Tea blenders, grain shops and small-parts sellers keep asking us for the same thing. They fill bags by hand with a scoop and a scale, and they want one floor-standing machine that weighs a dose, makes a pillow bag round it from a roll of flat film, seals it, cuts it off and drops it out. In trade terms, that's a vertical form fill seal packer with its own weigher. Plan for 500 a year. These are small firms, so price matters a lot, but it has to stand daily work and a local mechanic must be able to fix it.

Doses run from 20 to 900 g, and up to 1.5 litres in the wider bags. I want 8 bags a minute, with bags up to 250 mm long. We start with film 310 mm wide on 76 mm cores, in rolls up to 200 mm across, but the reel and sealers should already be fit for 460 mm film. The film seals at up to 180 °C. Some of it is printed, so the cut has to follow the print. The hopper should hold at least 15 litres. Whatever touches the product must suit dry food, and hopper and feeder must come off for washing.

The shops have a plain 220 V, 50 Hz socket, good for 1.1 kW, and no compressed air. The machine has to roll through a doorway 800 mm wide and 2.1 m high, be no deeper than 1 m, and weigh 150 kg at most without film. Nobody should be able to reach live or moving parts while it runs, and after a stop or a power cut it must not start by itself.

**Design reasoning**

**What sets the machine's shape**

Eight bags a minute leaves 7.5 s per bag. Weighing can run while the previous bag is being sealed, so only pulling film, closing, sealing and opening have to fit in that time. A 1.5 litre dose needs a weigh bucket that holds clearly more than that. The widest film gives a flat bag of (460 − 2 × 14) / 2 = 216 mm, if I allow 14 mm for each layer of the back seam. That sets the jaws' length.

Product falls, so the natural layout is a stack: hopper, weigher, forming tube, sealers. The alternative is to put the weigher beside the bagger and lift the dose across. With a cabinet of 600 mm and a weigher of 320 mm that makes 920 mm, which doesn't pass an 800 mm door. Stacked, the cross jaws work at 418 mm above the floor, the weigher stands from 1325 to 1600 mm, and the hopper's rim is at 1900 mm. Nobody can fill that safely from the floor, so each machine needs a bought step platform with a handrail, which isn't in the model yet. A deck 700 mm high leaves the rim 1200 mm above the feet.

The film line lies 62 mm to the right of the cabinet's middle. Centred, the electric plate would have only 78 mm in front of it before the door, and the breaker's toggle alone stands 84 mm out. Shifted, it has about 140 mm. A 460 mm roll then ends at 292 mm from the middle, with the film posts' inner faces at 300 mm, so it still fits.

**Making the bag**

Film runs over a roller and a rod to a collar, which turns it down round a tube. Its edges meet behind as a fin. The tube's neck is a rounded triangle pointing at the fin. Its girth is 279 mm, or 282 mm with 0.4 mm of clearance for the film, and two fin layers of 14 mm bring that to 310 mm.

To pull the film I compare belts on both sides of the tube with two knurled wheels that pinch the fin. Belts need a flat-sided tube and a drive on each side. The wheels need one stepper motor and a pair of gears. At 0.85 N m and 19.9 mm radius they pull with 43 N. A mark sensor beside the tube ends the pull on printed film. A hand lever opens the wheels by 2.6 mm for threading.

The fin is sealed by two heated aluminium bars 300 mm long, so a 250 mm pull overlaps the last seam by 50 mm. The cross jaws are 250 mm long, and the toothed knife between them is 240 mm, enough for the 216 mm bag.

**One shaft for both sealers**

Without air, the choice is a motor for each sealer or one camshaft. Two motors need two brakes and a control that keeps them in step. One vertical shaft does that by its shape, and it also spans the 320 mm of height between jaws and fin sealer. A 120 W brake motor with an 80:1 worm box turns it at 17.5 rpm, one turn per bag.

If only one jaw moved, it would have to travel about 92 mm and the eccentric's throw would be 46 mm. Round a 20 mm shaft with the same wall, its bearing would need a bore of about 121 mm. I move both jaws 46 mm. A throw of 23 mm then fits a thin 75 mm bearing. The inner jaw is pushed by the connecting rod, and two rockers draw the outer one back on rods of 16 mm.

The jaws meet 2 mm early, and springs behind the outer one take this up. Three springs of 35 N/mm, compressed 6 mm, press with 630 N. At first touch they give 420 N, and the gap still closes by 14.6 mm per radian, which asks 6 N m of the shaft. Friction, return springs and fin cams come on top, so I set the torque limiter to 16 N m.

The jaws are hot and their carrier grows: 310 mm × 23 × 10⁻⁶ × 60 K is 0.4 mm. The left bush therefore locates the carrier, and the right one's seat is drawn out 0.5 mm each way.

**Letting a dose go without touching the scale**

A measuring cup would be cheaper than a scale, but 20 to 900 g of products with different densities would take a drawer full of cups. I use a trough on two leaf springs that lean 20°, shaken by an electromagnet on half waves of the mains. It can feed hard and then gently. The springs are 2.5 mm thick. I estimate a resonance of 67 Hz empty and 58 Hz loaded, above the 50 Hz drive, and that has to be tested.

The trough feeds a bucket on a 5 kg load cell. The bucket holds just under 2 litres to the brim. A solenoid that held the flap shut would pull on the scale. Instead the flap is locked by a toggle, 3° past straight on a stop, so the dose itself keeps it shut. The solenoid stands on the housing's floor, and its spool clears the toggle's pin by 0.5 mm until it has to lift it.

**How it is made at 500 a year**

Cabinet, housings, hopper, funnel and bucket are 304 sheet, mostly 1.2 mm, laser-cut and folded. That needs no tools of its own, but it asks for open flanges and relieved corners. The former's halves are the exception. Their curved skin is pressed in 1.5 mm sheet and welded along the middle. Above the base, the frames are sawn square tube of 30 × 2 mm, stainless where it shows and painted mild steel inside. Deck and shelf are 8 mm aluminium, laser-cut, with the holes that place guides and posts drilled in a jig. Shafts and pins are turned, and the camshaft's seats and the jaw drive's pins are ground as well. Jaws, carrier and bearing blocks are milled.

I buy the gearmotor, stepper, solenoid, load cell, heaters, bearings, linear bushes, casters, latches and switchgear. Most are standard sizes that a local mechanic can order.

**Assembly**

Weld base and chassis and join them over the floor. Slide in the deck with its guides, then fit the film pull, camshaft, gearmotor and jaw drive. The shelf with the fin sealer's arms follows, then the electric plate, the panels, and the top with its stand. Pull wheels, bars and outer jaw go on from the front. The former is bolted on and trued with its slots and jack screws. The weigher is built aside and set on the stand. Film frame, door, side panel and reel come last.

**Check against the brief**

- Dose of 20 to 900 g: the flap and cell are sized for 1 kg; accuracy at 20 g is to be tested.
- 1.5 litres: the bucket holds just under 2 litres to the brim, but whether 1.5 litres heap up as far as the trough, and whether a 216 × 250 mm bag closes over them, is to be tested.
- 8 bags a minute: the mechanics take 1.25 s for 250 mm of film, 3.4 s for the turn and 0.8 s for sealing, 5.5 s in all. Whether the trough fills the bucket within 7.5 s is to be tested.
- 250 mm bags: the 300 mm bars cover them, and the slide lies 273 mm below the jaws. At 250 mm it would clear only a flat bag, as a full one bulges toward the slide, which rises 1.38 mm per millimetre to the back. Where the bag's face stands y out of the film's plane, it hangs at most √((250 − y)² − y²) deep, because its 250 mm must also lead back to the seam. With 1.38 y for the slope, that asks 263 mm at worst, at y = 59 mm. The slide ends 110 mm above the floor, so the bags need a low tray; whether each slides clear before the next is to be tested.
- 310 mm film on 76 mm cores: met. The holders fit, and a 200 mm roll clears the weigher's lid by 95 mm.
- 460 mm film: met at reel and sealers, though the core holder clears the post by only 3 mm. Each other width needs its own former and forming fork.
- Printed film: a sensor is fitted; the cut's accuracy is to be tested.
- Sealing at 180 °C: to be tested; the sealers are laid out for up to 200 °C. The insulators are rigid mica, which stands well over 200 °C. Phenolic laminate would cost less, but it ages above 150 °C. Mica splits more easily, so how its edges and M4 threads last is to be tested. One thermocouple serves both jaws, and another both bars, so a difference between the two sides goes unseen. It must be measured, and each side given its own thermocouple if the seals suffer.
- Hopper: met, about 21 litres for the 15 asked.
- Food and washing: met. Hopper, trough, bucket, funnel and former are stainless steel. Hopper and lid lift off by two latches, and the trough by two nuts. Bucket and funnel are cleaned in place.
- Power: not shown. The rating is 950 W; with the motor at its full 1 A and the 24 V supply at 0.6 A, it is 700 + 220 + 132 + 7 = 1059 W of the socket's 1100 W. Heaters 6 % over their 700 W would use up the rest, so their maker must confirm the tolerance, or the control must hold one pair off while the motor runs. No air is used.
- Doorway: met, 691 mm of 800 wide with the brake pedals turned outward, and 1900 mm of 2100 high.
- Depth: met, 895 mm of 1000, from the film arms' tips to the hopper's back.
- Mass: met. The pieces add up to about 120 kg, which leaves 30 kg for the front guard.
- Reach to live and moving parts: missed. The cabinet encloses cams, gears and mains, and its door stops the drives. But that door opens by two hand latches, and the mains terminals behind it stay live, so it needs locks that take a tool. The hot jaws, bars and pull wheels are open at the front, and the weigher's lid has no switch. A front guard and a lid switch must be added before the machine is used. The guard needs a switch too, as it is opened to thread film. Its outlet has to be worked out: an opening that passes a full bag also passes an arm, and the jaws are only 273 mm above the slide. The lid switch needs a place clear of the product, and a way for its wires down to the stop circuit, as two cables nearly fill the weigher's 12 mm grommets.
- No restart by itself: met. After a stop, an open door or a power cut, only the reset button brings heaters and drives back.
- Daily work and local repair: to be tested. The gearmotor starts twice a bag, 960 times an hour, which its maker must confirm for motor and brake.
- Price: not costed.

The model doesn't have the front guard with its switch, the lid switch, the door's locks and the step platform yet.

design.py (build123d, millimetres) builds the pieces and their assembly, and ends with product, the parts list, where each made piece names the folder of its shop programs. Its other words: bodies: what moves as one, the first standing still; joins: how the copies of a body hold; joints: a tree, each at 0 in the pose drawn; stops: copies that meet at the end of a range; loops: pins that close a linkage; couples: gears, screws, belts and cables; followers: pushed along until they touch; springs: their two ends; order: each copy with the way it comes from, and how far; show: about six seconds of the product at work; yearly: how many are made in a year; spec: the ratings, loads, sizes and flows of such a product; drives: what moves each axis; tools: tool points with their payload; harnesses: wires and cables with their ends, holds and runs, cut to length. Part 1 of 7:

FILE: design.py
"""Vertical form fill seal packer with a vibratory weigher: doses of 10 to 999 g, 5 to 10 pillow bags a minute, 220 V, 950 W."""
from collections import namedtuple
from contextlib import contextmanager
from functools import cache
from math import acos, atan, ceil, copysign, cos, degrees, dist, hypot, pi, radians, sin, tan

from build123d import *


UP, DOWN, LEFT, RIGHT, FRONT, BACK = (0, 0, 1), (0, 0, -1), (-1, 0, 0), (1, 0, 0), (0, -1, 0), (0, 1, 0)
SIDES = (-1, 1)
PITCH = {3: 0.5, 4: 0.7, 5: 0.8, 6: 1, 8: 1.25, 10: 1.5, 12: 1.75}
CLEAR = {3: 3.4, 4: 4.5, 5: 5.5, 6: 6.6, 8: 9, 10: 10.2, 12: 12.5}
CLINCH_HOLE, RIVET_NUT_HOLE, RIVET_NUT_NECK, RIVET_NUT_L, LUG_T, WELD_GAP = 5.4, 7, 3.5, 9, 0.8, 0.3
PRESS, PLAY = 0.04, 0.05  # on a shaft's diameter
END_PLAY, SLIP, LEAD_IN = 0.2, 0.02, 0.5  # SLIP: a shaft under the hub that is pushed onto it
TIGHT, SNUG = 0.02, 0.01  # bearing seats: N7 under the outer ring, k5 over the inner
STUD_HOLE = 8.6  # a sealer's studs of 8 still slide when its heat has moved them 0.17 outward
WASHER_T, SPRING_WASHERS = 1.6, {4: (7, 1.2), 5: (8.8, 1.6), 6: (9.9, 1.6), 8: (12.7, 2)}  # DIN 7980: outside and thickness

LINE = 62  # x of the film line, the centre plane of reel, weigher, former and jaws; their x sizes count from it

# Base
RAIL_W, RAIL_H, WALL = 60, 40, 2
RAIL_X, RAIL_NOSE = 270, 150
BASE_Z = 90
BASE_TOP = BASE_Z + RAIL_H
CASTER_Y = (-118, 400)
CASTER_D, CASTER_TRAIL = 75, 20
BOSS_D, BOSS_H, BOSS_SPIGOT = 52, 16, 22
FLOOR_SCREW_X = (-210, -100, 100, 210)

# Cabinet
SHEET = 1.2
EDGE_BREAK = 0.3  # polishing takes it off the cut edges of cabinet, weigher housing, lid and hopper; they are drawn square
CAB_W, CAB_D, CAB_TOP = 600, 490, 980
CAB_X = CAB_W / 2 - SHEET  # outside of stiles and door; the top's skirts lap over them
STILE, LIP, SKIRT, DOOR_GAP = 58, 12, 54, 2
DOOR_W, DOOR_H = CAB_D - 2 * (STILE + DOOR_GAP), CAB_TOP - SKIRT - BASE_TOP - 2 * DOOR_GAP
HINGE_X, HINGE_Y, HINGE_Z = -CAB_X - 5, CAB_D - STILE - 1, (267, 793)
LATCH_Y, LATCH_Z, LATCH_HOLE, LATCH_TRAVEL = 93, (264, 792), (46, 28), 10
DOOR_STOP_L, DOOR_STOP_GAP, BUFFER_T = 470, 3.5, 5  # DOOR_STOP_GAP: behind the door's edge
CROSS_Y = (SHEET + RAIL_H / 2, CAB_D - SHEET - RAIL_H / 2)
SIDE_SCREW_Y, SIDE_SCREW_Z = (44, CAB_D - 44), (170, 530, 890)
KEYPAD_W, KEYPAD_H, BEZEL_T = 132, 114, 5
KEYPAD_SCREWS = [(x, y) for x in (-52, 52) for y in (-44, 44)]
RED_DISPLAY, RED_AT = (36, 15), [(-22, 30), (28, 30)]
GREEN_DISPLAY, GREEN_AT = (23, 14), [(-16, 8), (34, 8)]
KEYS_Y = -25
DISPLAY_BOARD, BOARD_T, BOARD_GAP, KEY_PINS = (KEYPAD_W - 14, KEYPAD_H - 12), 1.6, 3, [(2.54 * k, 0) for k in range(-3, 4)]
SWITCH_TABS = [(x, y) for x in (-6, 6) for y in (-5.5, 5.5)]
INLET_TABS = [(9, 0), (-9, 0), (0, 0)]  # IEC 60320 C14: line, neutral, and the earth in the middle
WINDOW_W, WINDOW_H = 354, 56
LABEL_W, LABEL_H, LABEL_T = 120, 78, 0.3
GROMMET_HOLE, BUTTON_HOLE = 16, 22.5
CLIP_T, CLIP_W, CLIP_REACH = 1.2, 10, 11  # P-clips; CLIP_REACH: from the screw to the cable
SLIDE_W, SLIDE_L, SLIDE_Z, SLIDE_SLOPE = 160, 148, 230, 54  # a full bag of 250 hangs clear of it
SLIDE_T, SLIDE_SCREWS = 2, [(-50, -24), (50, -24)]

# Chassis
TUBE = 30
CHASSIS_X = 203
FOOT_T, PLATE_T, INNER_T = 5, 8, 6
UPRIGHT_Z = BASE_TOP + SHEET + FOOT_T
UPRIGHT_Y = (SHEET + TUBE / 2, CAB_D - SHEET - TUBE / 2)
UPRIGHT_HOLE_Z = (200, 398, 640)
DECK_Z, SHELF_Z = 376, 708  # undersides
DECK_TOP, SHELF_TOP = DECK_Z + PLATE_T, SHELF_Z + PLATE_T
BEAM_TOP_Y, BEAM_SIDE_Y = (70, 245, 420), (100, 410)
INNER_Z = (450, 725)
INNER_BACK = SHEET + INNER_T
INNER_SCREWS = [(x, z) for x in (-136, 136) for z in (462, 713)]

# Cross jaws, open
JAW_Z, JAW_STROKE, JAW_GIVE = 418, 46, 7  # sealing takes 2 of the give
JAW_L, JAW_H, JAW_T = 250, 33, 20
INNER_FACE, OUTER_FACE = -17, -107
JAW_SCREW_X, STOP_SCREW_X, KNIFE_SCREW_X = (-78, 0, 78), 123, (-100, -35, 35, 100)
HEATER_D, HEATER_Y, HEATER_OFF, HEATER_PROUD, HEATER_SCREW_X = 6, 12, 11.5, 3, -112  # the heaters draw out past the rods
PROBE_OFF, LEAD_SCREW = 8, (-119, 5)  # LEAD_SCREW: for the earth above a jaw, and the lead bracket below it
LEAD_LEG_Y, LEAD_CLIP_X, LEAD_CLIP_Z = 6, 11, -14  # the lead bracket, from its screw
RIB_PITCH, RIB_ANGLE = 3, 120
RIB_H = RIB_PITCH / 2 / tan(radians(RIB_ANGLE / 2))
KNIFE_L, KNIFE_T, KNIFE_GAP, KNIFE_SLOT, KNIFE_PROUD = 240, 1.5, 2, 8, 4
KNIFE_TOOTH = 2  # depth and half pitch: the gullets pass 2 through the film
KNIFE_EDGE = [(KNIFE_TOOTH * k - KNIFE_L / 2, KNIFE_TOOTH * (1 - k % 2) - KNIFE_PROUD) for k in range(KNIFE_L // KNIFE_TOOTH + 1)]
KNIFE_BEVEL, KNIFE_LAND, KNIFE_MOUTH, KNIFE_MOUTH_DEPTH, KNIFE_SCREW_Y = 25, 0.1, 3, 4.5, 6.2
INNER_PAD_T, OUTER_PAD_T, CARRIER_T, CROSSBAR_T = 10, 12, 23, 12
CARRIER_Y = INNER_FACE + JAW_T + INNER_PAD_T
CROSSBAR_Y, CROSSBAR_L, JAW_STUD_BODY = -153, 340, 27
POCKET_D, SPRING_POCKET, PAD_POCKET = 19.5, 4, 5  # the jaw springs' seats in crossbar and insulator
JAW_SLEEVE, FLANGE_D, FLANGE_T = (6.2, 10, OUTER_PAD_T - PAD_POCKET), 13, 1.5  # a stud is tightened on a steel sleeve, not on the insulator
KEEPER_W, KEEPER_T, KEEPER_PITCH, PAD_RIM = 36, 4, 24, 3
PAD_BUSH_D, PAD_BUSH_L = 24, 12
ROD_X, ROD_D, ROD_NOSE, ROD_SHOULDER, ROD_END = 155, 16, -177, -144, 435
LM_D, LM_L, LM_GROOVES = 28, 37, 23.3  # linear bush LM16, and the length between its ring grooves
GUIDE_Y, GUIDE_L, GUIDE_TOP, GUIDE_SCREW_X, OIL_HOLE_D = (74, 414), 44, 22, 15, 2.5
CIRCLIP_GROOVE_D, CIRCLIP_GROOVE_W = 29.4, 1.3  # DIN 472 for a bore of 28
SHAFT_GROOVE_D = 26.6  # DIN 471 for a shaft of 28
YOKE_W, PUSH_T, PUSH_NOSE, PUSH_SCREW_X, CARRIER_SCREW_X, CARRIER_BORE = 30, 12, 110, 40, 95, 12
CARRIER_FLOAT = 0.5  # each way: the left bush locates the carrier, which grows past the right one when hot
OUTER_PAD_Y = OUTER_FACE - JAW_T - OUTER_PAD_T
JAW_SPRING_L = OUTER_PAD_Y - CROSSBAR_Y + SPRING_POCKET + PAD_POCKET
JAW_STUD_FOOT = OUTER_PAD_T - PAD_POCKET + FLANGE_T + 7

# Camshaft, connecting rod, rockers and links
CAM_Y, CAM_BASE, CAM_T, ROLLER_D = 180, 30, 11, 26
CAM_DWELL, CAM_RISE = 15, 120  # degrees each way from home
ROLLER_OFF = CAM_BASE + ROLLER_D / 2
CRANK_Z, CRANK_R, CAM_HUB = 407, JAW_STROKE / 2, 12
CRANK_D, STRAP_BORE, STRAP_T, CON_ROD_L = 75, 95, 10, 125  # ball bearing 6815
WRIST_Y = CAM_Y + CRANK_R - CON_ROD_L
SEAL_CAM_Z = (SHELF_TOP + 1.5, SHELF_TOP + 31.5)
HOUSING_H, HOUSING_PCD = 22, 75
UPPER_BEARING_Z, FLOATING_SEAT_L = SHELF_Z - 20, 19  # the upper bearing slides in its seat, so the chassis may be 2 too high or low
WORM_FACE, WORM_HUB, LIMITER_H = 36.5, 39, 20  # worm box 040: side face and hollow shaft's end from its middle
TORQUE_ARM_L, TORQUE_ARM_T, TORQUE_BUSH_D = 100, 6, 22
WORM_Z = DECK_Z - 44 - WORM_FACE
SHAFT_FOOT, SHAFT_STEP, SHAFT_FLATS_Z, SHAFT_TOP = WORM_Z - WORM_HUB, WORM_Z + WORM_HUB + 1, (620, 635), 772
CAM_KEYS = [(CRANK_Z - 2, 1), (SEAL_CAM_Z[0] + CAM_T, 1), (SEAL_CAM_Z[1] + CAM_T, -1)]  # height, and side in y
CAM_KEYWAY, CAM_FLANGE, WORM_KEY_L = (6, 12.8), 14, 50  # keyed hub 20: width, and reach from the axis
SENSOR_Y, SENSOR_GAP = CAM_Y + 60, 1
FLAG_T, FLAG_PIN_Y = 2, 6.5
POST_STUD, RELIEF = 22, 3  # RELIEF: the groove at a thread's end
LINK_Z, LINK_L, LINK_T = 430, 124, 6
ROCKER_X, ROCKER_Y, ROCKER_R, ROCKER_ANGLE, ROCKER_T = 95, 176, 36, 40, 10
ROCKER_DX, ROCKER_DY = ROCKER_R * cos(radians(ROCKER_ANGLE)), ROCKER_R * sin(radians(ROCKER_ANGLE))
PUSH_X, PUSH_Y = ROCKER_X - ROCKER_DX, ROCKER_Y + ROCKER_DY - LINK_L
PULL_X, YOKE_Y = ROCKER_X + ROCKER_DX, ROCKER_Y - ROCKER_DY + LINK_L
SPRING_SEAT_Y = GUIDE_Y[1] - GUIDE_L / 2 - 3
RETURN_SPRING_L = SPRING_SEAT_Y - YOKE_Y - YOKE_W / 2

# Fin sealer; x sizes hold with the arms closed
FILM = 0.2
ARM_Z, ARM_T = 738, 16
ROLLER_SHANK, ROLLER_STUD_L, ARM_END_T = 11, 23, 11.5  # cam follower KR26: plain shank and whole stud; the arm under its nut
PIVOT_X, PIVOT_Y, ARM_SWING = 20, 80, 4
ARM_SPRING_Y, ARM_POCKET = 45, 5
BAR_L, BAR_W, BAR_T, BAR_Y, BAR_LEAD = 300, 22, 18, -14, 1.5
ARM_SPRING_L = 2 * (PIVOT_X + 2 + ARM_POCKET)
BAR_HEATER_X, BAR_WIRE_Z, BAR_PROBE_Z, BAR_SCREW_Z, BAR_EARTH_Z = 6.5, -116, 116, 80, -100
BAR_HEATER_D, BAR_HEATER_L = 8, 250  # its end leads turn out through the cross hole
BAR_GROOVES, BAR_GROOVE_H = [RIB_PITCH * k for k in range(-2, 3)], 0.6
BAR_PAD_T, BAR_STUD_Z, BAR_STUD_BODY, BAR_SPACER_L = 10, 40, 35.5, 22.5
BAR_SLEEVE, BAR_STUD_FOOT = (5.2, 8, BAR_PAD_T), BAR_PAD_T + FLANGE_T + 7
HOLDER_X = FILM / 2 + BAR_W + BAR_PAD_T + FLANGE_T + BAR_SPACER_L + ARM_T / 2
HOLDER_BACK, HOLDER_FRONT, NOSE_Y = -5, -27, -8

# Film pull
WHEEL_X, WHEEL_Z, WHEEL_Y, WHEEL_W, WHEEL_WASHER_T = 20, 562, -7, 13, 2
BLOCK_Y, BLOCK_L = INNER_BACK + 1, 40
BLOCK_BACK = BLOCK_Y + BLOCK_L
GEAR_MODULE, GEAR_TEETH, GEAR_THINNING, GEAR_SCREW_AT = 2, 20, 0.15, BLOCK_BACK + 18.5
WHEEL_KEYWAY = (3, 6.4)  # keyed hub 10
MOTOR_Y, MOTOR_PLATE_T, PILLAR_Z, NEMA_23, MOTOR_REGISTER = 106, 6, 38, 47.14, 38.2
PILOT_D, PILOT_DEPTH = 10, 3  # the pillars' spigots line the motor up with its shaft
BLOCK_SCREW_X, BLOCK_SCREW_Z, BLOCK_SCREW_HEAD, BLOCK_SCREW_SINK, DOWEL_D = 11, 26, 9.5, 6.2, 4  # the fixed block's dowels lie opposite its screws
DOWEL_SHIFT, DOWEL_SLOT_DEPTH = 1, 7  # the lower dowel stands in a slot, which takes up the error of their distance
COUPLING_Y, COUPLING_SCREW_Z = MOTOR_Y - 33, (6, 18)
WHEEL_NOSE, GEAR_W = WHEEL_Y - WHEEL_W + 0.5, 12  # the end of the wheel's seat
GUARD_Y, GUARD_W, GUARD_H = MOTOR_Y - MOTOR_PLATE_T, 2 * WHEEL_X + 57, 2 * PILLAR_Z + 23
PINCH_Z, PINCH_SPRING_L, PINCH_STUD_BODY, PINCH_WASHER_T = 28, 30, 62, 3  # PINCH_Z: above the wheels
LEVER_X, LEVER_Z, LEVER_LEAN = -181, 506, 8
TAIL_TOP, TAIL_Y, TAIL_SCREW_X = -16, 41, 12
THROW, RELEASE_GAP = 7, 3.5  # the tail rises four times as far as the wheels close on thin film

# Former: its section is a rounded triangle, flat in front and pointed toward the fin
Section = namedtuple("Section", "z half_w front back radius")
TUBE_END, NECK = Section(525, 44, -88, -26, 24), Section(900, 42, -115, -26, 8)
THROAT, CREASE, MOUTH = Section(990, 57, -107, -1, 26), Section(1105, 80, -95, 59, 54), Section(1143, 85, -88, 76, 60)
FORMER_SECTIONS = (TUBE_END, NECK, THROAT, CREASE, MOUTH)
NOTCH = [(-2, 150), (8, 150), (81, 218), (81, 244), (8, 244)]  # for the funnel's spout: y, and z above the neck
FILM_GAP, FIN_W = 0.4, 14  # the neck's girth and the fin's two layers make up the film's width
FORK_Z, FORK_T, FORK_TIP, FORK_GAP, FORK_FOOT_X, FORK_FOOT_W, FORK_SCREW_Z = 895, 3, -78, 1.5, 48, 22, 874
GUIDE_PIN_X, GUIDE_PIN_Z, PIN_SCREW_Z, EYE_Y = 80, 960, 930, -47
PIN_PLATE_T, PIN_PLATE_RIM = 5, 9
EYE_HOLES, EYE_BODY = [(-3, 13), (-3, 38.4)], (-9, 25.7)
FORMER_T, FORMER_SCREW_X, FORMER_SEAM = 1.5, 48, 0.15
SADDLE_T, SADDLE_W, SADDLE_H, SADDLE_LIP, SADDLE_FOOT = 4, 70, 50, 26, (132, 46)
FORMER_SHIFT, FORK_SHIFT, JACK_X, JACK_Y = 3, 2, 59, 9  # slots, each way, and four jack screws true the tube to fork, bars and wheels

# Film frame
POST_X, POST_Z, POST_BOLT_Z = CAB_W / 2 + TUBE / 2, 828, (846, 947)
FILM_Z, ARM_TIP, ROLLER_Y, SPARE_Y, SPARE_Z = 1390, -370, -347, -322, 1048  # SPARE: free holes in arms and posts
FILM_ROD_D, FILM_ROLLER_D, FILM_ROLLER_L = 12, 25, 592
ROLLER_SEAT_D, ROLLER_SEAT_L = 22, 16
REEL_Y, REEL_Z, REEL_TOP = -173, 1592, 1608
ROLL_D, ROLL_W, CORE_D, SPINDLE_D, JOURNAL_D = 200, 310, 76, 20, 14
SPINDLE_BORE = SPINDLE_D + 2 * PLAY  # slides on bright bar
BRAKE_WASHER_T, THRUST_WASHER_T, BRAKE_SPRING_L, REEL_SLOT_PLAY = 6, 3, 19, 0.5
BRAKE_WASHER_D, THRUST_WASHER_D, BRAKE_RECESS, BRAKE_TRAVEL = 36, 26, 3, 1  # off the posts, the brake washer runs 1 out to its snap ring
SNAP_RING_X, SNAP_GROOVE_D = CAB_W / 2 - BRAKE_RECESS + BRAKE_TRAVEL, 19.2  # snap ring SW 20
CUP_BORE, CUP_FLOOR, CUP_SCREW_Z = 44, 33, 46
BOLT_SLEEVE_D, SLEEVE_HOLE, POST_WASHER_T = 10, 10.2, 2

# Stand and weigher housing
BOX_W, BOX_FRONT, BOX_BACK, BOX_Z, LID_Z = 320, 25, 505, 1325, 1600
BOX_D, BOX_Y = BOX_BACK - BOX_FRONT, (BOX_BACK + BOX_FRONT) / 2
BOX_FLOOR_T = 3
BOX_FLOOR = BOX_Z + BOX_FLOOR_T
STAND_FRONT, LEG_Y = 20, (267, BOX_BACK - WALL - TUBE / 2)
STAND_BAR_Y = STAND_FRONT + WALL + TUBE / 2
STAND_BOLT_Y, BOX_SCREW_Y = (215, 320), (305, 455)
LID_H, TOGGLE_Y, TOGGLE_Z, TOGGLE_PIVOT = 15, 438, 1545, 7
CABLE_HOLE = (100, 440)

# Hopper and funnel
HOPPER_W, HOPPER_Y, HOPPER_TOP, KNEE_Z = 280, 385, 1900, 1725
OUTLET_W, OUTLET_Z = 100, 1525
HOPPER_TAPER = (HOPPER_W - OUTLET_W) / 2 / (KNEE_Z - OUTLET_Z)
HOPPER_LEAN = degrees(atan(HOPPER_TAPER))
HOPPER_AT_LID = OUTLET_W / 2 + HOPPER_TAPER * (LID_Z - OUTLET_Z)
HOPPER_SCREWS = [(-35, 113), (35, 113)]  # across, and up the wall from the outlet
BRACKET_SCREWS = [(-55, -29), (55, -29)]
GATE_STUD, GATE_UP, GATE_DOWN = (-60, 114), 12, 22
GATE_W, GATE_GUIDE = 120, (36, 37)
FUNNEL_W, FUNNEL_TAPER, FUNNEL_SCREW_X = 280, 0.39, 100
FUNNEL_FRONT = [(45, 0), (-35, -205)]  # y, and z from the housing's underside
FUNNEL_BACK = [(192, 0), (192, -93), (6, -266)]
FUNNEL_SCREW_Y = (33, 203)

# Vibrator and trough
LEAF_LEAN, LEAF_W, LEAF_T, LEAF_CLAMP_T, LEAF_SPAN = 20, 45, 2.5, 4, 170  # it rings at 67 Hz empty and 58 Hz under 1 kg, above the drive's 50
VIB_Y, MOUNT_H, VIB_W, VIB_H = 255, 20, 80, 35
VIB_Z = BOX_FLOOR + MOUNT_H
MOUNTS = [(x, y) for x in (-30, 30) for y in (300, 400)]
TROUGH_Z, TROUGH_W, TROUGH_H, TROUGH_Y, TROUGH_BAR_H = 1490, 130, 50, (165, 470), 20
LEAF_SCREW_Z = (VIB_Z + 17, TROUGH_Z - 11)
TROUGH_STUD_Y, ARMATURE_Y, ARMATURE_SCREW_X = (315, 445), 340, 18
CORE_Y, CORE_Z, CORE_H, CORE_LEG = 347, 1412, 40, 14  # an E 84 lamination, 2 from the armature
CORE_SCREWS = [(x, 3.5 * CORE_LEG) for x in (-2.5 * CORE_LEG, 2.5 * CORE_LEG)]
BOBBIN_L, SHAKE = 40, 0.8
COIL_TURNS, COIL_WIRE, COIL_AMPS = 2600, 0.335, 0.26  # 91 ohm and 4 H on full half waves of 220 V: 2.9 A/mm2
WINDING, WINDING_R, WRAP_T = (4 * CORE_LEG - 3, CORE_H + 2 * CORE_LEG - 3), 9.5, 0.6

# Bucket, load cell and solenoid
BUCKET_W, BUCKET_TOP, BUCKET_FRONT, BUCKET_BACK = 160, 35, -133, -8  # from the flap's pivot
BUCKET_KNEE, BUCKET_LIP, HANGER_T = (BUCKET_FRONT, -45), (-88, -100), 3
FLAP_Y, FLAP_Z, FLAP_SLOPE, FLAP_OFF, EAR_X, FLAP_RIB = 188, 1445, 45, 8.6, 83.4, 8
# Link and crank are a toggle. Its knee lies 3 degrees past straight on a stop, so the dose locks the flap; the solenoid lifts the knee
FLAP_ARM, KNEE_L, LINK_RISE, CRANK_RISE, CRANK_SWING, FLAP_SWING = 40, 50, 16, 19, 45, 39
KNEE_W, KNEE_T, KNEE_PIN_D, SPIGOT_D, SPIGOT_L = 14, 3, 6, 4, 2.5  # the toggle's bars, and the pins that are welded into them
FLAP_BUSH_D, FLAP_BUSH_L, FLAP_BUSH_RIM = 8, 4, 1
KNEE_X, PIVOT_BOSS_L = EAR_X + SHEET, EAR_X - BUCKET_W / 2  # KNEE_X: the inner face of lever and crank
CRANK_HUB_L = KNEE_X + KNEE_T + FLAP_BUSH_RIM - BUCKET_W / 2
LEVER_PIN_R, CRANK_TAIL, SPRING_PIN = 13.2, 22, (14, 10)
LEVER_PIN_D, SPRING_POST_D, HOOK_Z, HOOK_REACH = 7, 10, 14, 3  # HOOK_REACH: a spring's hook beyond its post's axis
CELL_X, CELL_Y, CELL_Z, CELL_L, CELL_H = -50, 225, 1435, 130, 22
CELL_HOLE_X, CELL_HOLE_Y = 53, 7.5
SOLENOID_X, SOLENOID_Y, SOLENOID_Z = 108, 271, 1410  # the middle of its top
SOLENOID_W, SOLENOID_H, SOLENOID_CORE, SOLENOID_STROKE = 50, 55, 24, 10
SPOOL_D, SPOOL_RIM, SPOOL_GAP, PLUNGER_THREAD = 30, 2.5, 0.5, 10  # at rest the spool stands clear of the crank's pin, and puts no load on the scale
SOLENOID_BRACKET_T, SOLENOID_SCREW_X, SOLENOID_SCREW_Z, SOLENOID_FOOT_Y = 3, 16, -28, -41
WEIGHER_BOARD, WEIGHER_BOARD_AT, BARRIER_Y = (70, 110), (90, 365), 19  # the board's mains side lies behind the barrier
CASE_W, CASE_L, CASE_H, CASE_AT, CASE_FLANGE, CASE_HOLE = 90, 164, 90, (93, 386), 16, 10  # the shut case that parts the board from the product
HOOD_T, HOOD_LAP, GASKET_T, GASKET_SQUEEZE = 3, 2, 3, 1
HOOD_SCREWS = [(0, s * (CASE_L / 2 - 9)) for s in SIDES]

# Electric plate, x toward the front and y up: four ducts, and between them the terminals, the switchgear, and board and driver
EPLATE_W, EPLATE_H, EPLATE_T = 350, 600, 2
EPLATE_Y, EPLATE_Z, MARGIN_X = sum(BEAM_SIDE_Y) / 2, (DECK_Z + SHELF_Z - TUBE) / 2, EPLATE_W / 2 - 10
FIELD, POWER, CONTROL, SIGNAL = DUCT_Y = -275, -119, 79, 275
STRIP_Y, GEAR_Y, BOARD_Y = [(low + high) / 2 for low, high in zip(DUCT_Y, DUCT_Y[1:])]
ROW_L, ROW_SCREW_X = 280, 120
DUCT_W, DUCT_H, DUCT_T, DUCT_BEAD = 40, 60, 1.5, 0.6
SLOT_W, SLOT_PITCH, SLOT_FOOT = 8, 16, 10
MOTOR_CABLE_X = -3 * SLOT_PITCH
CONTROL_BOARD, CONTROL_BOARD_AT = (150, 100), (-72, BOARD_Y)
SOCKETS = {"J13": (-56, -42), "J1": (-24, -42), "J3": (24, -42), "J4": (56, -42), "J2": (-68, -14),
           **{ref: (SLOT_PITCH * (k - 3.5), 42) for k, ref in enumerate(("J11", "J12", "J10", "J9", "J8", "J7", "J6", "J5"))}}
DRIVER, DRIVER_AT = (118, 76), (80, BOARD_Y)
DRIVER_PLUG_X, DRIVER_PLUG_Y, DRIVER_PLUG_Z, DRIVER_PITCH = 27, -48, 24, 5.08
Gear = namedtuple("Gear", "width height depth ways pitch tiers")  # tiers: its rows of terminals, out from the plate
SWITCHGEAR = {"Power supply": Gear(70, 90, 58, 4, 7.5, (24,)), "Solid state relay": Gear(22.5, 90, 78, 2, 10, (50,)), "Contactor": Gear(36, 82, 68, 2, 18, (24, 42)),
              "Breaker": Gear(36, 82, 72, 2, 18, (24,)), "Fuse terminal": Gear(8.2, 58, 46, 1, 0, (24,)), "End stop": Gear(9.5, 46, 34, 1, 0, ()),
              **dict.fromkeys(("Terminal", "Neutral terminal", "Earth terminal"), Gear(5.2, 48, 46, 1, 0, (24,)))}
RAIL_UNITS = [("Breaker", 116), ("Contactor", 80), *[("Solid state relay", x) for x in (32, 0, -32)], ("Power supply", -96)]
STRIP_X, JUMPER_PIN, JUMPER_Z = 120, 2, 40
STRIP = {"L1": ("Terminal", 2), "N1": ("Neutral terminal", 2), "JAW_L": ("Fuse terminal", 1), "BAR_L": ("Fuse terminal", 1), "MOTOR_L": ("Fuse terminal", 1),
         "JAW_L2": ("Terminal", 3), "BAR_L2": ("Terminal", 3), "L": ("Terminal", 4), "N": ("Neutral terminal", 6), "PE": ("Earth terminal", 10)}  # by net, from the front
STANDOFF_H, TIE_MOUNT_H, EARTH_FLANGE = 10, 4.5, 1.5
TIE_PITCH = {"front edge": 140, "rear edge": 140, "front": 120, "rear": 95}
DOOR_SWITCH_AT, DOOR_SWITCH_H, DOOR_SWITCH_FEET = (112, 233), 128, [(-72, 0), (28, 0)]
TRESTLE, TRESTLE_W = [(-81, 0), (-58, 0), (-14, DOOR_SWITCH_H), (14, DOOR_SWITCH_H), (14, 0), (37, 0)], 25  # the door switch's bracket
PLUNGER_D, PLUNGER_PRESSED = 8.4, 3

# Coil springs
Coil = namedtuple("Coil", "wire outer coils free fitted")
JAW_SPRING = Coil(2.6, 19, 3, 27, JAW_SPRING_L)  # the three press with 630 N as the jaws seal, and 1160 N at the stops
RETURN_SPRING = Coil(1.8, 22, 20, 148, RETURN_SPRING_L)  # guided on its rod; 33 N with the jaws open and 63 N shut, 620 N/mm2 at most
ARM_SPRING = Coil(1.6, 12, 12, 62, ARM_SPRING_L)
BAR_SPRING = Coil(1.8, 13, 5, 29.5, BAR_SPACER_L + BAR_LEAD)
PINCH_SPRING = Coil(1.8, 14, 7, 40, PINCH_SPRING_L)
BRAKE_SPRING = Coil(1.8, 26, 3, 31, BRAKE_SPRING_L)


def at(x, y, z, way=UP, x_dir=None):
    """A place whose z axis points along way."""
    return Plane((x, y, z), x_dir=x_dir or (BACK if way[0] else RIGHT), z_dir=way).location


def on(frame, points, z=0, way=UP):
    """Places at height z over points of a frame's own plane."""
    return [frame * at(x, y, z, way) for x, y in points]


def corners(size, inset=0):
    return [(i * (size[0] / 2 - inset), j * (size[1] / 2 - inset)) for i in SIDES for j in SIDES]


def polar(r, angle):
    return r * cos(radians(angle)), r * sin(radians(angle))


def leaning(z):
    """y of the front leaf spring's seat at height z."""
    return VIB_Y + (z - VIB_Z) * tan(radians(LEAF_LEAN))


def nose(side):
    """From an arm's pivot to the middle of its holder, as the arm stands open."""
    return Rot(0, 0, side * ARM_SWING) * Pos(side * (HOLDER_X - PIVOT_X), -PIVOT_Y, 0)


def hopper_wall(turn):
    """The outside of a sloping hopper wall, from the middle of the outlet: x across, y up the wall."""
    return Rot(0, 0, turn) * Pos(0, -OUTLET_W / 2, 0) * Rot(90 + HOPPER_LEAN, 0, 0)


def tie_row(name, first, count):
    return {f"{name} {k + 1}": first * Pos(0, k * TIE_PITCH[name]) for k in range(count)}


# Where the modules stand
HERE = Location()
MID = Pos(LINE, 0, 0)
FRONT_PANEL = Pos(0, 0, BASE_TOP)
REAR_PANEL = Pos(0, CAB_D, BASE_TOP) * Rot(0, 0, 180)
SIDE_PANEL = at(CAB_X, (CAB_D + TUBE) / 2, (BASE_TOP + CAB_TOP - SKIRT) / 2, RIGHT)
TOP_COVER = Pos(0, 0, CAB_TOP)
DOOR = at(-CAB_X, CAB_D / 2, BASE_TOP + DOOR_GAP + DOOR_H / 2, LEFT, FRONT)
KEYPAD = at(-203, 0, 847, FRONT)
SWITCH = at(-216, 0, 739, FRONT)
LAMP = at(-162, 0, 739, FRONT)
LABEL = at(-235, 0, 348, FRONT)
STOP_BUTTON, RESET_BUTTON = [at(CAB_W / 2, y, CAB_TOP - SKIRT / 2, RIGHT) for y in (85, 135)]
INLET = at(-200, CAB_D, EPLATE_Z + FIELD, BACK)
DECK, SHELF = MID * Pos(0, 0, DECK_Z), MID * Pos(0, 0, SHELF_Z)
CAMSHAFT = MID * Pos(0, CAM_Y, 0)
JAWS = MID * Pos(0, 0, JAW_Z)
INNER_JAW, OUTER_JAW = JAWS * Pos(0, INNER_FACE, 0), JAWS * Pos(0, OUTER_FACE, 0) * Rot(180, 0, 0)
HOLDERS = [MID * Pos(s * PIVOT_X, PIVOT_Y, ARM_Z) * nose(s) for s in SIDES]
SEAL_BARS = [HOLDERS[0] * Pos(HOLDER_X - FILM / 2 + BAR_LEAD, BAR_Y, 0), HOLDERS[1] * Pos(FILM / 2 - HOLDER_X, BAR_Y, 0) * Rot(0, 0, 180)]
FORMER = MID * Pos(0, 0, NECK.z)
EYE = MID * at(GUIDE_PIN_X, EYE_Y, GUIDE_PIN_Z, FRONT)
PIN_PLATE = MID * at(0, SHEET, (GUIDE_PIN_Z + PIN_SCREW_Z) / 2, FRONT)
SLIDE = MID * Pos(0, 0, SLIDE_Z)
EPLATE = at(LINE - CHASSIS_X - TUBE / 2 - EPLATE_T, EPLATE_Y, EPLATE_Z, LEFT, FRONT)
DOOR_SWITCH = EPLATE * Pos(*DOOR_SWITCH_AT)
BOX = MID * Pos(0, 0, BOX_Z)
REAR_WALL = BOX * Pos(0, BOX_Y, 0) * Rot(0, 0, 180)
WEIGHER_KEYPAD = MID * at(BOX_W / 2, 351, 1478, RIGHT)
LID = MID * Pos(0, BOX_Y, LID_Z)
HOPPER = MID * Pos(0, HOPPER_Y, OUTLET_Z)
BUCKET = MID * Pos(0, FLAP_Y, FLAP_Z)
CELL = MID * Pos(CELL_X, CELL_Y, CELL_Z)
VIB_BASE = MID * Pos(0, VIB_Y, VIB_Z)
TROUGH_BAR = MID * Pos(0, leaning(TROUGH_Z - TROUGH_BAR_H), TROUGH_Z - TROUGH_BAR_H)
MAGNET = MID * Pos(0, CORE_Y, CORE_Z)
BOARD_CASE = BOX * Pos(*CASE_AT, BOX_FLOOR_T)
DUMP = MID * Pos(SOLENOID_X, SOLENOID_Y, SOLENOID_Z)

# The flap's toggle, seen from the right: x toward the back, y up, z from the film line
TOGGLE_SIDE = BUCKET * at(0, 0, 0, RIGHT)
FLAP_LINK = TOGGLE_SIDE * Pos(0, -FLAP_ARM) * Rot(0, 0, LINK_RISE)
FLAP_CRANK = FLAP_LINK * Pos(KNEE_L, 0) * Rot(0, 0, CRANK_RISE - LINK_RISE) * Pos(KNEE_L, 0)
STOP_OFF = (KNEE_W + KNEE_PIN_D) / 2
CRANK_STOP = FLAP_CRANK * Pos(-STOP_OFF, STOP_OFF / tan(radians(45 - CRANK_SWING / 2)))  # between the crank's two arms, it ends the swing both ways
SPOOL_Z = (FLAP_CRANK * Pos(-LEVER_PIN_R, 0)).position.Z - LEVER_PIN_D / 2 - SPOOL_GAP - SPOOL_RIM - SOLENOID_Z
FLAP_HOOKS = [TOGGLE_SIDE * Pos(*SPRING_PIN), FLAP_CRANK * Pos(0, CRANK_TAIL)]
FLAP_SPRING_L = (FLAP_HOOKS[1].position - FLAP_HOOKS[0].position).length + 2 * HOOK_REACH
FLAP_SPRING = Coil(0.8, 10, 45, 56, FLAP_SPRING_L)  # it only shuts the empty flap; the solenoid starts against 6 N, or 12 N under a full dose

# Holes that several pieces share; z points out of the work
FLOOR_SCREWS = [at(x, y, BASE_TOP + SHEET) for x in FLOOR_SCREW_X for y in CROSS_Y]
PANEL_SCREWS = [MID * at(x, 0, z, FRONT) for x, z in INNER_SCREWS + [(s * CHASSIS_X, UPRIGHT_HOLE_Z[1]) for s in SIDES]]
REAR_SCREWS = [MID * at(s * CHASSIS_X, CAB_D, z, BACK) for s in SIDES for z in UPRIGHT_HOLE_Z[::2]]
SIDE_SCREWS = [at(CAB_W / 2, y, z, RIGHT) for y in SIDE_SCREW_Y for z in SIDE_SCREW_Z]
SKIRT_SCREWS = [at(s * CAB_W / 2, SIDE_SCREW_Y[1], POST_BOLT_Z[1], (s, 0, 0)) for s in SIDES]
POST_BOLTS = [at(s * CAB_W / 2, TUBE / 2, z, (s, 0, 0)) for s in SIDES for z in POST_BOLT_Z]
STAND_BOLTS = [MID * at(s * (BOX_W - TUBE) / 2, y, CAB_TOP) for s in SIDES for y in STAND_BOLT_Y]
FORMER_SCREWS = [MID * at(s * FORMER_SCREW_X, STAND_BAR_Y, CAB_TOP + TUBE) for s in SIDES]
JACK_SCREWS = [MID * at(s * JACK_X, STAND_BAR_Y + k * JACK_Y, CAB_TOP + TUBE) for s in SIDES for k in SIDES]
FORK_SCREWS = [MID * at(s * FORK_FOOT_X, 0, FORK_SCREW_Z, FRONT) for s in SIDES]
GUIDE_PINS = [MID * at(s * GUIDE_PIN_X, 0, GUIDE_PIN_Z, FRONT) for s in SIDES]
PIN_SCREWS = [MID * at(s * GUIDE_PIN_X, 0, PIN_SCREW_Z, FRONT) for s in SIDES]
SLIDE_HOLES = [SLIDE * at(x, 0, z, FRONT) for x, z in SLIDE_SCREWS]
GROMMETS = [MID * at(x, 0, z, FRONT) for x, z in ((-124, 335), (-85, 662), (85, 662), (135, 950))]
LATCHES = [at(-CAB_X, LATCH_Y, z, LEFT) for z in LATCH_Z]
HOUSING_HOLES = [polar(HOUSING_PCD / 2, a) for a in range(45, 360, 90)]
GUIDE_SCREWS = [(s * ROD_X + k * GUIDE_SCREW_X, y) for s in SIDES for y in GUIDE_Y for k in SIDES]
BEAM_SCREWS = [(s * CHASSIS_X, y) for y in BEAM_TOP_Y for s in SIDES]
EPLATE_SCREWS = [(EPLATE_Y - y, s * (SHELF_Z - DECK_Z) / 2) for y in BEAM_SIDE_Y for s in SIDES]
DIN_SCREWS = [(s * ROW_SCREW_X, y) for s in SIDES for y in (STRIP_Y, GEAR_Y)]
DUCT_SCREWS = [(s * ROW_SCREW_X, y) for s in SIDES for y in DUCT_Y]
DRIVER_HOLES = corners(DRIVER, 5)
EPLATE_NUTS = on(EPLATE, DIN_SCREWS + DUCT_SCREWS) + on(EPLATE * Pos(*DRIVER_AT), DRIVER_HOLES) + on(DOOR_SWITCH, DOOR_SWITCH_FEET)
BOX_SCREWS = [(s * (BOX_W - TUBE) / 2, y) for s in SIDES for y in BOX_SCREW_Y]
FUNNEL_SCREWS = [(s * FUNNEL_SCREW_X, y) for s in SIDES for y in FUNNEL_SCREW_Y]
CELL_STAND_SCREWS = [(CELL_X + s * 40, CELL_Y) for s in SIDES]
SOLENOID_FEET = [(SOLENOID_X + s * SOLENOID_SCREW_X, SOLENOID_Y + SOLENOID_FOOT_Y) for s in SIDES]
SOLENOID_SCREWS = [DUMP * at(s * SOLENOID_SCREW_X, -SOLENOID_W / 2, SOLENOID_SCREW_Z, FRONT) for s in SIDES]
CASE_GROMMETS = [BOARD_CASE * at(x, -CASE_L / 2, z, FRONT) for x, z in ((-32, 56), (34, 56))] + [BOARD_CASE * at(-CASE_W / 2, y, z, LEFT) for y, z in ((-69, 70), (-8, 63))]
HOPPER_BRACKETS = [MID * Pos(0, HOPPER_Y, LID_Z) * Rot(0, 0, s * 90) * Pos(0, -HOPPER_AT_LID, 0) for s in SIDES]
LEAF_SEATS = [MID * Pos(0, leaning(z) + (s + 1) * LEAF_SPAN / 2, z) * Rot(90 - LEAF_LEAN, 0, 0) * Rot(0, 90 + s * 90, 0) for s in SIDES for z in LEAF_SCREW_Z]
TROUGH_STUDS = [MID * at(0, y, TROUGH_Z) for y in TROUGH_STUD_Y]
ARMATURE_SCREWS = [MID * at(s * ARMATURE_SCREW_X, ARMATURE_Y, TROUGH_Z) for s in SIDES]
JAW_PROBE, BAR_EARTH = at(-JAW_L / 2, HEATER_Y, -PROBE_OFF, LEFT), at(-BAR_W, 0, BAR_EARTH_Z, LEFT)  # in their pieces' own frames
PINCH_HOLE, VIB_EARTH = at(-18, BLOCK_Y + BLOCK_L / 2, PINCH_Z, LEFT), at(-VIB_W / 2, 100, VIB_H / 2, LEFT, FRONT)  # likewise
LEAD_SCREWS = [Pos((jaw * Pos(*LEAD_SCREW)).position) * Rot(0, 0, turn) for jaw, turn in ((INNER_JAW, 0), (OUTER_JAW, 180))]  # z up, y toward the jaw's back
KEEPER_SCREWS = corners((KEEPER_PITCH, KEEPER_PITCH))
BEARING_CLIPS = [at(0, 0, BLOCK_Y + 8), at(0, 0, BLOCK_BACK - 8, DOWN)]  # along a pull shaft
MOTOR_GLAND, GLAND_L = at(-50, 130, -10, LEFT), 20
LEAF_HOLES = [(-13, 0), (13, 0)]
LEAF_L = (LEAF_SCREW_Z[1] - LEAF_SCREW_Z[0]) / cos(radians(LEAF_LEAN))

# Cable tie mounts, the cable along their y, and earth studs, the wire along their x: by the piece that carries them
TIES = {
    "Upright-1": {f"{name} post": MID * at(-CHASSIS_X, SHEET + TUBE, z, BACK, UP) for name, z in (("low", 305), ("middle", 590), ("high", 645))},
    "Beam-2": {"beam side": SHELF * at(-CHASSIS_X - TUBE / 2, 58, -TUBE / 2, LEFT), "beam front": SHELF * at(-CHASSIS_X, 115, -TUBE, DOWN),
               "beam rear": SHELF * at(-CHASSIS_X, 190, -TUBE, DOWN)},
    "Inner plate-1": {"inner right": MID * at(0, INNER_BACK, 690, BACK, UP), "inner left": MID * at(-135, INNER_BACK, 690, BACK, UP)},
    "Gear guard-1": {"guard": MID * at(-GUARD_W / 2, GUARD_Y - 15, WHEEL_Z, LEFT, UP)},
    "Deck-1": {"deck": DECK * at(-136, EPLATE_Y - MOTOR_CABLE_X, 0, DOWN, BACK)},
    "Shelf-1": {"shelf": SHELF * at(-90, SENSOR_Y, 0, DOWN, BACK)},
    "Electric plate-1": {**tie_row("front edge", EPLATE * Pos(MARGIN_X, -140), 3), **tie_row("rear edge", EPLATE * Pos(-MARGIN_X, -140), 4),
                         **{name: EPLATE * at(MARGIN_X - 8, y, 0, UP, FRONT) for name, y in (("field duct", FIELD), ("control duct", CONTROL), ("signal duct", SIGNAL))},
                         "duct end": EPLATE * at(12 - MARGIN_X, FIELD + 10, 0, UP, FRONT), "plate back": EPLATE * at(MOTOR_CABLE_X, FIELD + 15, -EPLATE_T, DOWN)},
    "Front panel-1": {**tie_row("front", at(-235, SHEET, 305, BACK, LEFT), 4), "front low": MID * at(-115, SHEET, WHEEL_Z, BACK, UP),
                      "front right": at(120, SHEET, 908, BACK, UP), "front middle": at(-10, SHEET, 908, BACK, UP), "front left": at(-115, SHEET, 865, BACK)},
    "Rear panel-1": tie_row("rear", at(-110, CAB_D - SHEET, 905, FRONT, DOWN), 3),
    "Top cover-1": {"cover edge": at(212, 10, CAB_TOP, UP, FRONT), "cover side": at(177, 62, CAB_TOP - SHEET, DOWN)},
    "Cell stand-1": {"cell stand": CELL * at(-25, 15, -70, BACK) * Rot(0, 0, -45), "stand end": CELL * at(45, 15, -85, BACK, UP)},
}
EARTH_STUDS = {
    "Electric plate-1": {"main earth": EPLATE * at(-ROW_SCREW_X, STRIP_Y - 36, 0, UP, LEFT), "plate earth": EPLATE * at(-ROW_SCREW_X, STRIP_Y + 36, 0)},
    "Floor-1": {"floor earth": at(-182, 357, BASE_TOP + SHEET, UP, FRONT)},
    "Front panel-1": {"front earth": at(-182, SHEET, 205, BACK, UP)},
    "Rear panel-1": {"rear earth": at(-172, CAB_D - SHEET, 220, FRONT, UP), "stile earth": at(SHEET - CAB_X, CAB_D - 36, 640, RIGHT, DOWN),
                     "right earth": at(CAB_X - SHEET, CAB_D - 36, 640, LEFT, DOWN), "upper earth": at(-200, CAB_D - SHEET, 870, FRONT, UP)},
    "Top cover-1": {"cover earth": at(-200, 400, CAB_TOP - SHEET, DOWN, BACK)},
    "Side panel-1": {"side earth": at(CAB_X, HINGE_Y - 30, 640, LEFT, DOWN)},
    "Door-1": {"door earth": at(SHEET - CAB_X, HINGE_Y - 30, 420, RIGHT, UP)},
    "Weigher floor-1": {"weigher earth": BOX * at(62, 450, BOX_FLOOR_T, UP, FRONT), "vibrator earth": BOX * at(-85, 400, BOX_FLOOR_T, UP, FRONT)},
}


# ---------------------------------------------------------------- Sketches and features that many pieces use

STANDING = (Align.CENTER, Align.CENTER, Align.MIN)
HANGING = (Align.CENTER, Align.CENTER, Align.MAX)
CUT = Mode.SUBTRACT


def level(z):
    return Plane.XY.offset(z)


def across(y):
    return Plane.XZ.offset(-y)


def along(x):
    return Plane.YZ.offset(x)


def seen_from(frame, places):
    """Places of the product, in the coordinates of the piece that stands at frame."""
    return [frame.inverse() * place for place in places]


def outline(plane, points, radius=0):
    with BuildSketch(plane, mode=Mode.PRIVATE) as sketch:
        Polygon(*points, align=None)
        if radius:
            fillet(sketch.vertices(), radius)
    return sketch.sketch


def folded(plane, points, t):
    """Section of a bent sheet: the points run along one face, the metal lies to their left, the inner radius is t."""
    path = [Vector(*p) for p in points]
    ways = [(b - a).normalized() for a, b in zip(path, path[1:])]
    normals = [Vector(-w.Y, w.X) for w in ways]
    other = [p + (a + b) * (t / (1 + a.dot(b))) for p, a, b in zip(path, normals[:1] + normals, normals + normals[-1:])]
    with BuildSketch(plane, mode=Mode.PRIVATE) as sketch:
        Polygon(*[(p.X, p.Y) for p in path + other[::-1]], align=None)
        for k in range(1, len(path) - 1):
            inner, outer = (other[k], path[k]) if ways[k - 1].cross(ways[k]).Z > 0 else (path[k], other[k])
            fillet(sketch.vertices().sort_by_distance(inner)[0], t)
            fillet(sketch.vertices().sort_by_distance(outer)[0], 2 * t)
    return sketch.sketch


def block(x0, x1, y0, y1, z0, z1, mode=Mode.ADD):
    with Locations(((x0 + x1) / 2, (y0 + y1) / 2, (z0 + z1) / 2)):
        Box(abs(x1 - x0), abs(y1 - y0), abs(z1 - z0), mode=mode)


def slab(w, h, z0, z1, radius=0, centres=((0, 0),), frame=HERE, mode=Mode.ADD):
    """Rectangles with round corners, from z0 to z1 of a frame."""
    with BuildSketch(Plane(frame).offset(z0), mode=Mode.PRIVATE) as sketch:
        with Locations(*centres):
            RectangleRounded(w, h, radius) if radius else Rectangle(w, h)
    extrude(sketch.sketch, z1 - z0, mode=mode)


def boss(places, d, height):
    with Locations(*places):
        Cylinder(d / 2, height, align=STANDING)


def drill(places, d, depth):
    with Locations(*places):
        Cylinder(d / 2, depth, align=HANGING, mode=CUT)


def lead_in(places, d, lead=LEAD_IN):
    with Locations(*places):
        Cone(d / 2, d / 2 + lead, lead, align=HANGING, mode=CUT)


def seat(places, d, depth):
    """Holes with a chamfered mouth."""
    drill(places, d, depth)
    lead_in(places, d)


def rivet_nut_holes(places):
    seat(places, RIVET_NUT_HOLE, WALL)


def slots(places, width, travel, depth):
    """Holes that are drawn out along their x, by travel each way."""
    for place in places:
        key_seat(place, width, width + 2 * travel, depth)


def sleeve_holes(places):
    """Through a square tube, countersunk at both ends for welds that are dressed flush."""
    mouths = places + behind(places, TUBE)
    drill(mouths, SLEEVE_HOLE, WALL)
    lead_in(mouths, SLEEVE_HOLE, 1)


def turned(*profile, mode=Mode.ADD):
    """Revolves (radius, z) points about z."""
    revolve(outline(Plane.XZ, profile), Axis.Z, mode=mode)


def stepped(z0, *steps, lead=0.5):
    """A shaft along z from z0, through steps of (diameter, end), chamfered at both ends."""
    starts = [z0] + [z for _, z in steps]
    flank = [p for (d, z), start in zip(steps, starts) for p in ((d / 2, start), (d / 2, z))]
    (r0, _), (r1, z1) = flank[0], flank[-1]
    turned((0, z0), (r0 - lead, z0), (r0, z0 + lead), *flank[1:-1], (r1, z1 - lead), (r1 - lead, z1), (0, z1))


def sleeve(bore, d, length, z0=0):
    turned((bore / 2, z0), (d / 2, z0), (d / 2, z0 + length), (bore / 2, z0 + length))


def hexagon(flats, z0, z1, mode=Mode.ADD):
    with BuildSketch(level(z0), mode=Mode.PRIVATE) as sketch:
        RegularPolygon(flats / 2, 6, major_radius=False)
    extrude(sketch.sketch, z1 - z0, mode=mode)


def box_tube(plane, length, way, w=TUBE, h=TUBE):
    with BuildSketch(plane, mode=Mode.PRIVATE) as sketch:
        RectangleRounded(w, h, WALL + 1)
        RectangleRounded(w - 2 * WALL, h - 2 * WALL, 1, mode=CUT)
    extrude(sketch.sketch, length, dir=way)


def pan(w, h, depth, t):
    """A sheet with its face on z = 0 and four flanges folded down, relieved at the corners."""
    for plane, span, width in ((Plane.XZ, w, h), (Plane.YZ, h, w)):
        extrude(folded(plane, [(span / 2, -depth), (span / 2, 0), (-span / 2, 0), (-span / 2, -depth)], t), width / 2 - 2 * t, both=True)


def gear_teeth(plane):
    """Involute teeth of 20 degrees, a quarter pitch off the x axis, thinned for backlash."""
    pitch_r = GEAR_MODULE * GEAR_TEETH / 2
    base, root, tip = pitch_r * cos(radians(20)), pitch_r - 1.25 * GEAR_MODULE, pitch_r + GEAR_MODULE
    step = 360 / GEAR_TEETH

    def half(r):
        return step / 4 + degrees(tan(radians(20)) - radians(20) - GEAR_THINNING / 2 / pitch_r - tan(acos(base / r)) + acos(base / r))

    radii = [base + (tip - base) * k / 5 for k in range(6)]
    with BuildSketch(plane, mode=Mode.PRIVATE) as sketch:
        with BuildLine():
            for a in (step * (k + 0.25) for k in range(GEAR_TEETH)):
                for s in SIDES:
                    Line(polar(root, a + s * half(base)), polar(base, a + s * half(base)))
                    Spline(*[polar(r, a + s * half(r)) for r in radii])
                ThreePointArc(polar(tip, a - half(tip)), polar(tip, a), polar(tip, a + half(tip)))
                ThreePointArc(polar(root, a + half(base)), polar(root, a + step / 2), polar(root, a + step - half(base)))
        make_face()
    return sketch.sketch

def cam_track(lift, home):
    """A plate cam with harmonic rise and fall between two dwells; its roller stands at the angle home."""
    def point(s, share):
        r = ROLLER_OFF + lift * (1 - cos(pi * share)) / 2
        slope = degrees(atan(lift * pi / 2 * sin(pi * share) / radians(CAM_RISE) / r))
        angle = home + s * (CAM_DWELL + CAM_RISE * share)
        return Vector(polar(r, angle)) - Vector(polar(ROLLER_D / 2, angle - s * slope))

    with BuildSketch(mode=Mode.PRIVATE) as sketch:
        with BuildLine():
            ThreePointArc(point(-1, 0), polar(CAM_BASE, home), point(1, 0))
            ThreePointArc(point(1, 1), polar(CAM_BASE + lift, home + 180), point(-1, 1))
            for s in SIDES:
                Spline(*[point(s, k / 16) for k in range(17)])
        make_face()
    return sketch.sketch


def key_seat(place, width, length, depth):
    with BuildSketch(Plane(place), mode=Mode.PRIVATE) as sketch:
        SlotOverall(length, width)
    extrude(sketch.sketch, -depth, mode=CUT)


def spanner_flats(size, z0, z1):
    for s in SIDES:
        block(s * size / 2, s * size, -size, size, z0, z1, CUT)


def display_windows(frame, z0, z1):
    for (w, h), centres in ((RED_DISPLAY, RED_AT), (GREEN_DISPLAY, GREEN_AT)):
        slab(w + 1.6, h + 1.6, z0, z1, 1.6, centres, frame, CUT)
    slab(22, 4, z0, z1, 1.6, [(0, KEYS_Y)], frame, CUT)  # for the keys' tail


# ---------------------------------------------------------------- Standard parts

FLATS = {3: 5.5, 4: 7, 5: 8, 6: 10, 8: 13, 10: 16, 12: 18, 16: 24}


def make_cap_screw(d, length):
    with BuildPart() as part:
        stepped(-length, (d, 0), ({3: 5.5, 4: 7, 5: 8.5, 6: 10}[d], d), lead=0.1 * d)
        hexagon(max(d - 1, 2.5), 0.45 * d, d, CUT)
    return part.part


def make_button_screw(d, length):
    head, high, key = {3: (5.7, 1.65, 2), 4: (7.6, 2.2, 2.5), 5: (9.5, 2.75, 3), 6: (10.5, 3.3, 4)}[d]
    with BuildPart() as part:
        with BuildSketch(Plane.XZ):
            with BuildLine():
                Polyline((0.62 * key, high), (0, high), (0, -length), (d / 2, -length), (d / 2, 0), (head / 2, 0), (head / 2, 0.15 * high))
                RadiusArc((0.62 * key, high), (head / 2, 0.15 * high), 0.6 * head)
            make_face()
        revolve(axis=Axis.Z)
        hexagon(key, 0.4 * high, high, CUT)
    return part.part


def make_countersunk_screw(d, length):
    with BuildPart() as part:
        turned((0, -length), (d / 2, -length), (d / 2, -0.62 * d), (1.12 * d, 0), (0, 0))
        hexagon(d - 1, -0.4 * d, 0, CUT)
    return part.part


def make_hex_bolt(d, length):
    with BuildPart() as part:
        Cylinder(d / 2, length, align=HANGING)
        hexagon(FLATS[d], 0, {4: 2.8, 5: 3.5, 6: 4, 8: 5.3}[d])
    return part.part


def make_set_screw(d, length):
    with BuildPart() as part:
        stepped(-length, (d, 0), lead=0.1 * d)
        hexagon(d / 2, -2, 0, CUT)
    return part.part


def make_nut(d):
    with BuildPart() as part:
        hexagon(FLATS[d], 0, {3: 2.4, 4: 3.2, 5: 4.7, 6: 5.2, 8: 6.8, 10: 8.4, 12: 10.8}[d])
        Hole(d / 2)
    return part.part


def make_thin_nut(d):
    with BuildPart() as part:
        hexagon(FLATS[d], 0, d / 2)
        Hole(d / 2)
    return part.part


def make_lock_nut(d):
    body, high = {4: (3.2, 5), 5: (4.7, 6.2), 6: (5.2, 7), 10: (8.4, 11.4)}[d]
    with BuildPart() as part:
        hexagon(FLATS[d], 0, body)
        turned((0, body), (FLATS[d] / 2 - 0.3, body), (FLATS[d] / 2 - 1, high), (0, high))
        Hole(d / 2)
    return part.part


def make_metal_lock_nut():  # M6; its crown is squeezed oval, and grips when hot
    with BuildPart() as part:
        hexagon(FLATS[6], 0, 4.5)
        turned((0, 4.5), (4.7, 4.5), (3.8, 6), (0, 6))
        Hole(3)
    return part.part


def make_wing_nut():
    with BuildPart() as part:
        turned((0, 0), (5, 0), (4, 6.5), (0, 6.5))
        for s in SIDES:
            extrude(outline(Plane.XZ, [(s * 3.5, 2.3), (s * 4.6, 2.3), (s * 9.5, 6), (s * 12.5, 11.5), (s * 8.5, 13), (s * 3.5, 6.5)]), 1, both=True)
        Hole(2.5)
    return part.part


def make_rivet_nut():  # M5, flush, as set
    with BuildPart() as part:
        turned((2.7, 0), (4, 0), (3.5, -0.5), (3.5, -WALL), (4.3, -WALL), (3.5, -RIVET_NUT_NECK), (3.5, -RIVET_NUT_L), (2.5, -RIVET_NUT_L),
               (2.5, -RIVET_NUT_NECK), (2.7, -RIVET_NUT_NECK))
    return part.part


def make_clinch_nut():
    with BuildPart() as part:
        sleeve(4, CLINCH_HOLE, 0.9, -0.9)
        sleeve(4, 7.9, 2)
    return part.part


def make_ring(bore, d, length):
    """Washers, spacers and spring pins."""
    with BuildPart() as part:
        sleeve(bore, d, length)
    return part.part
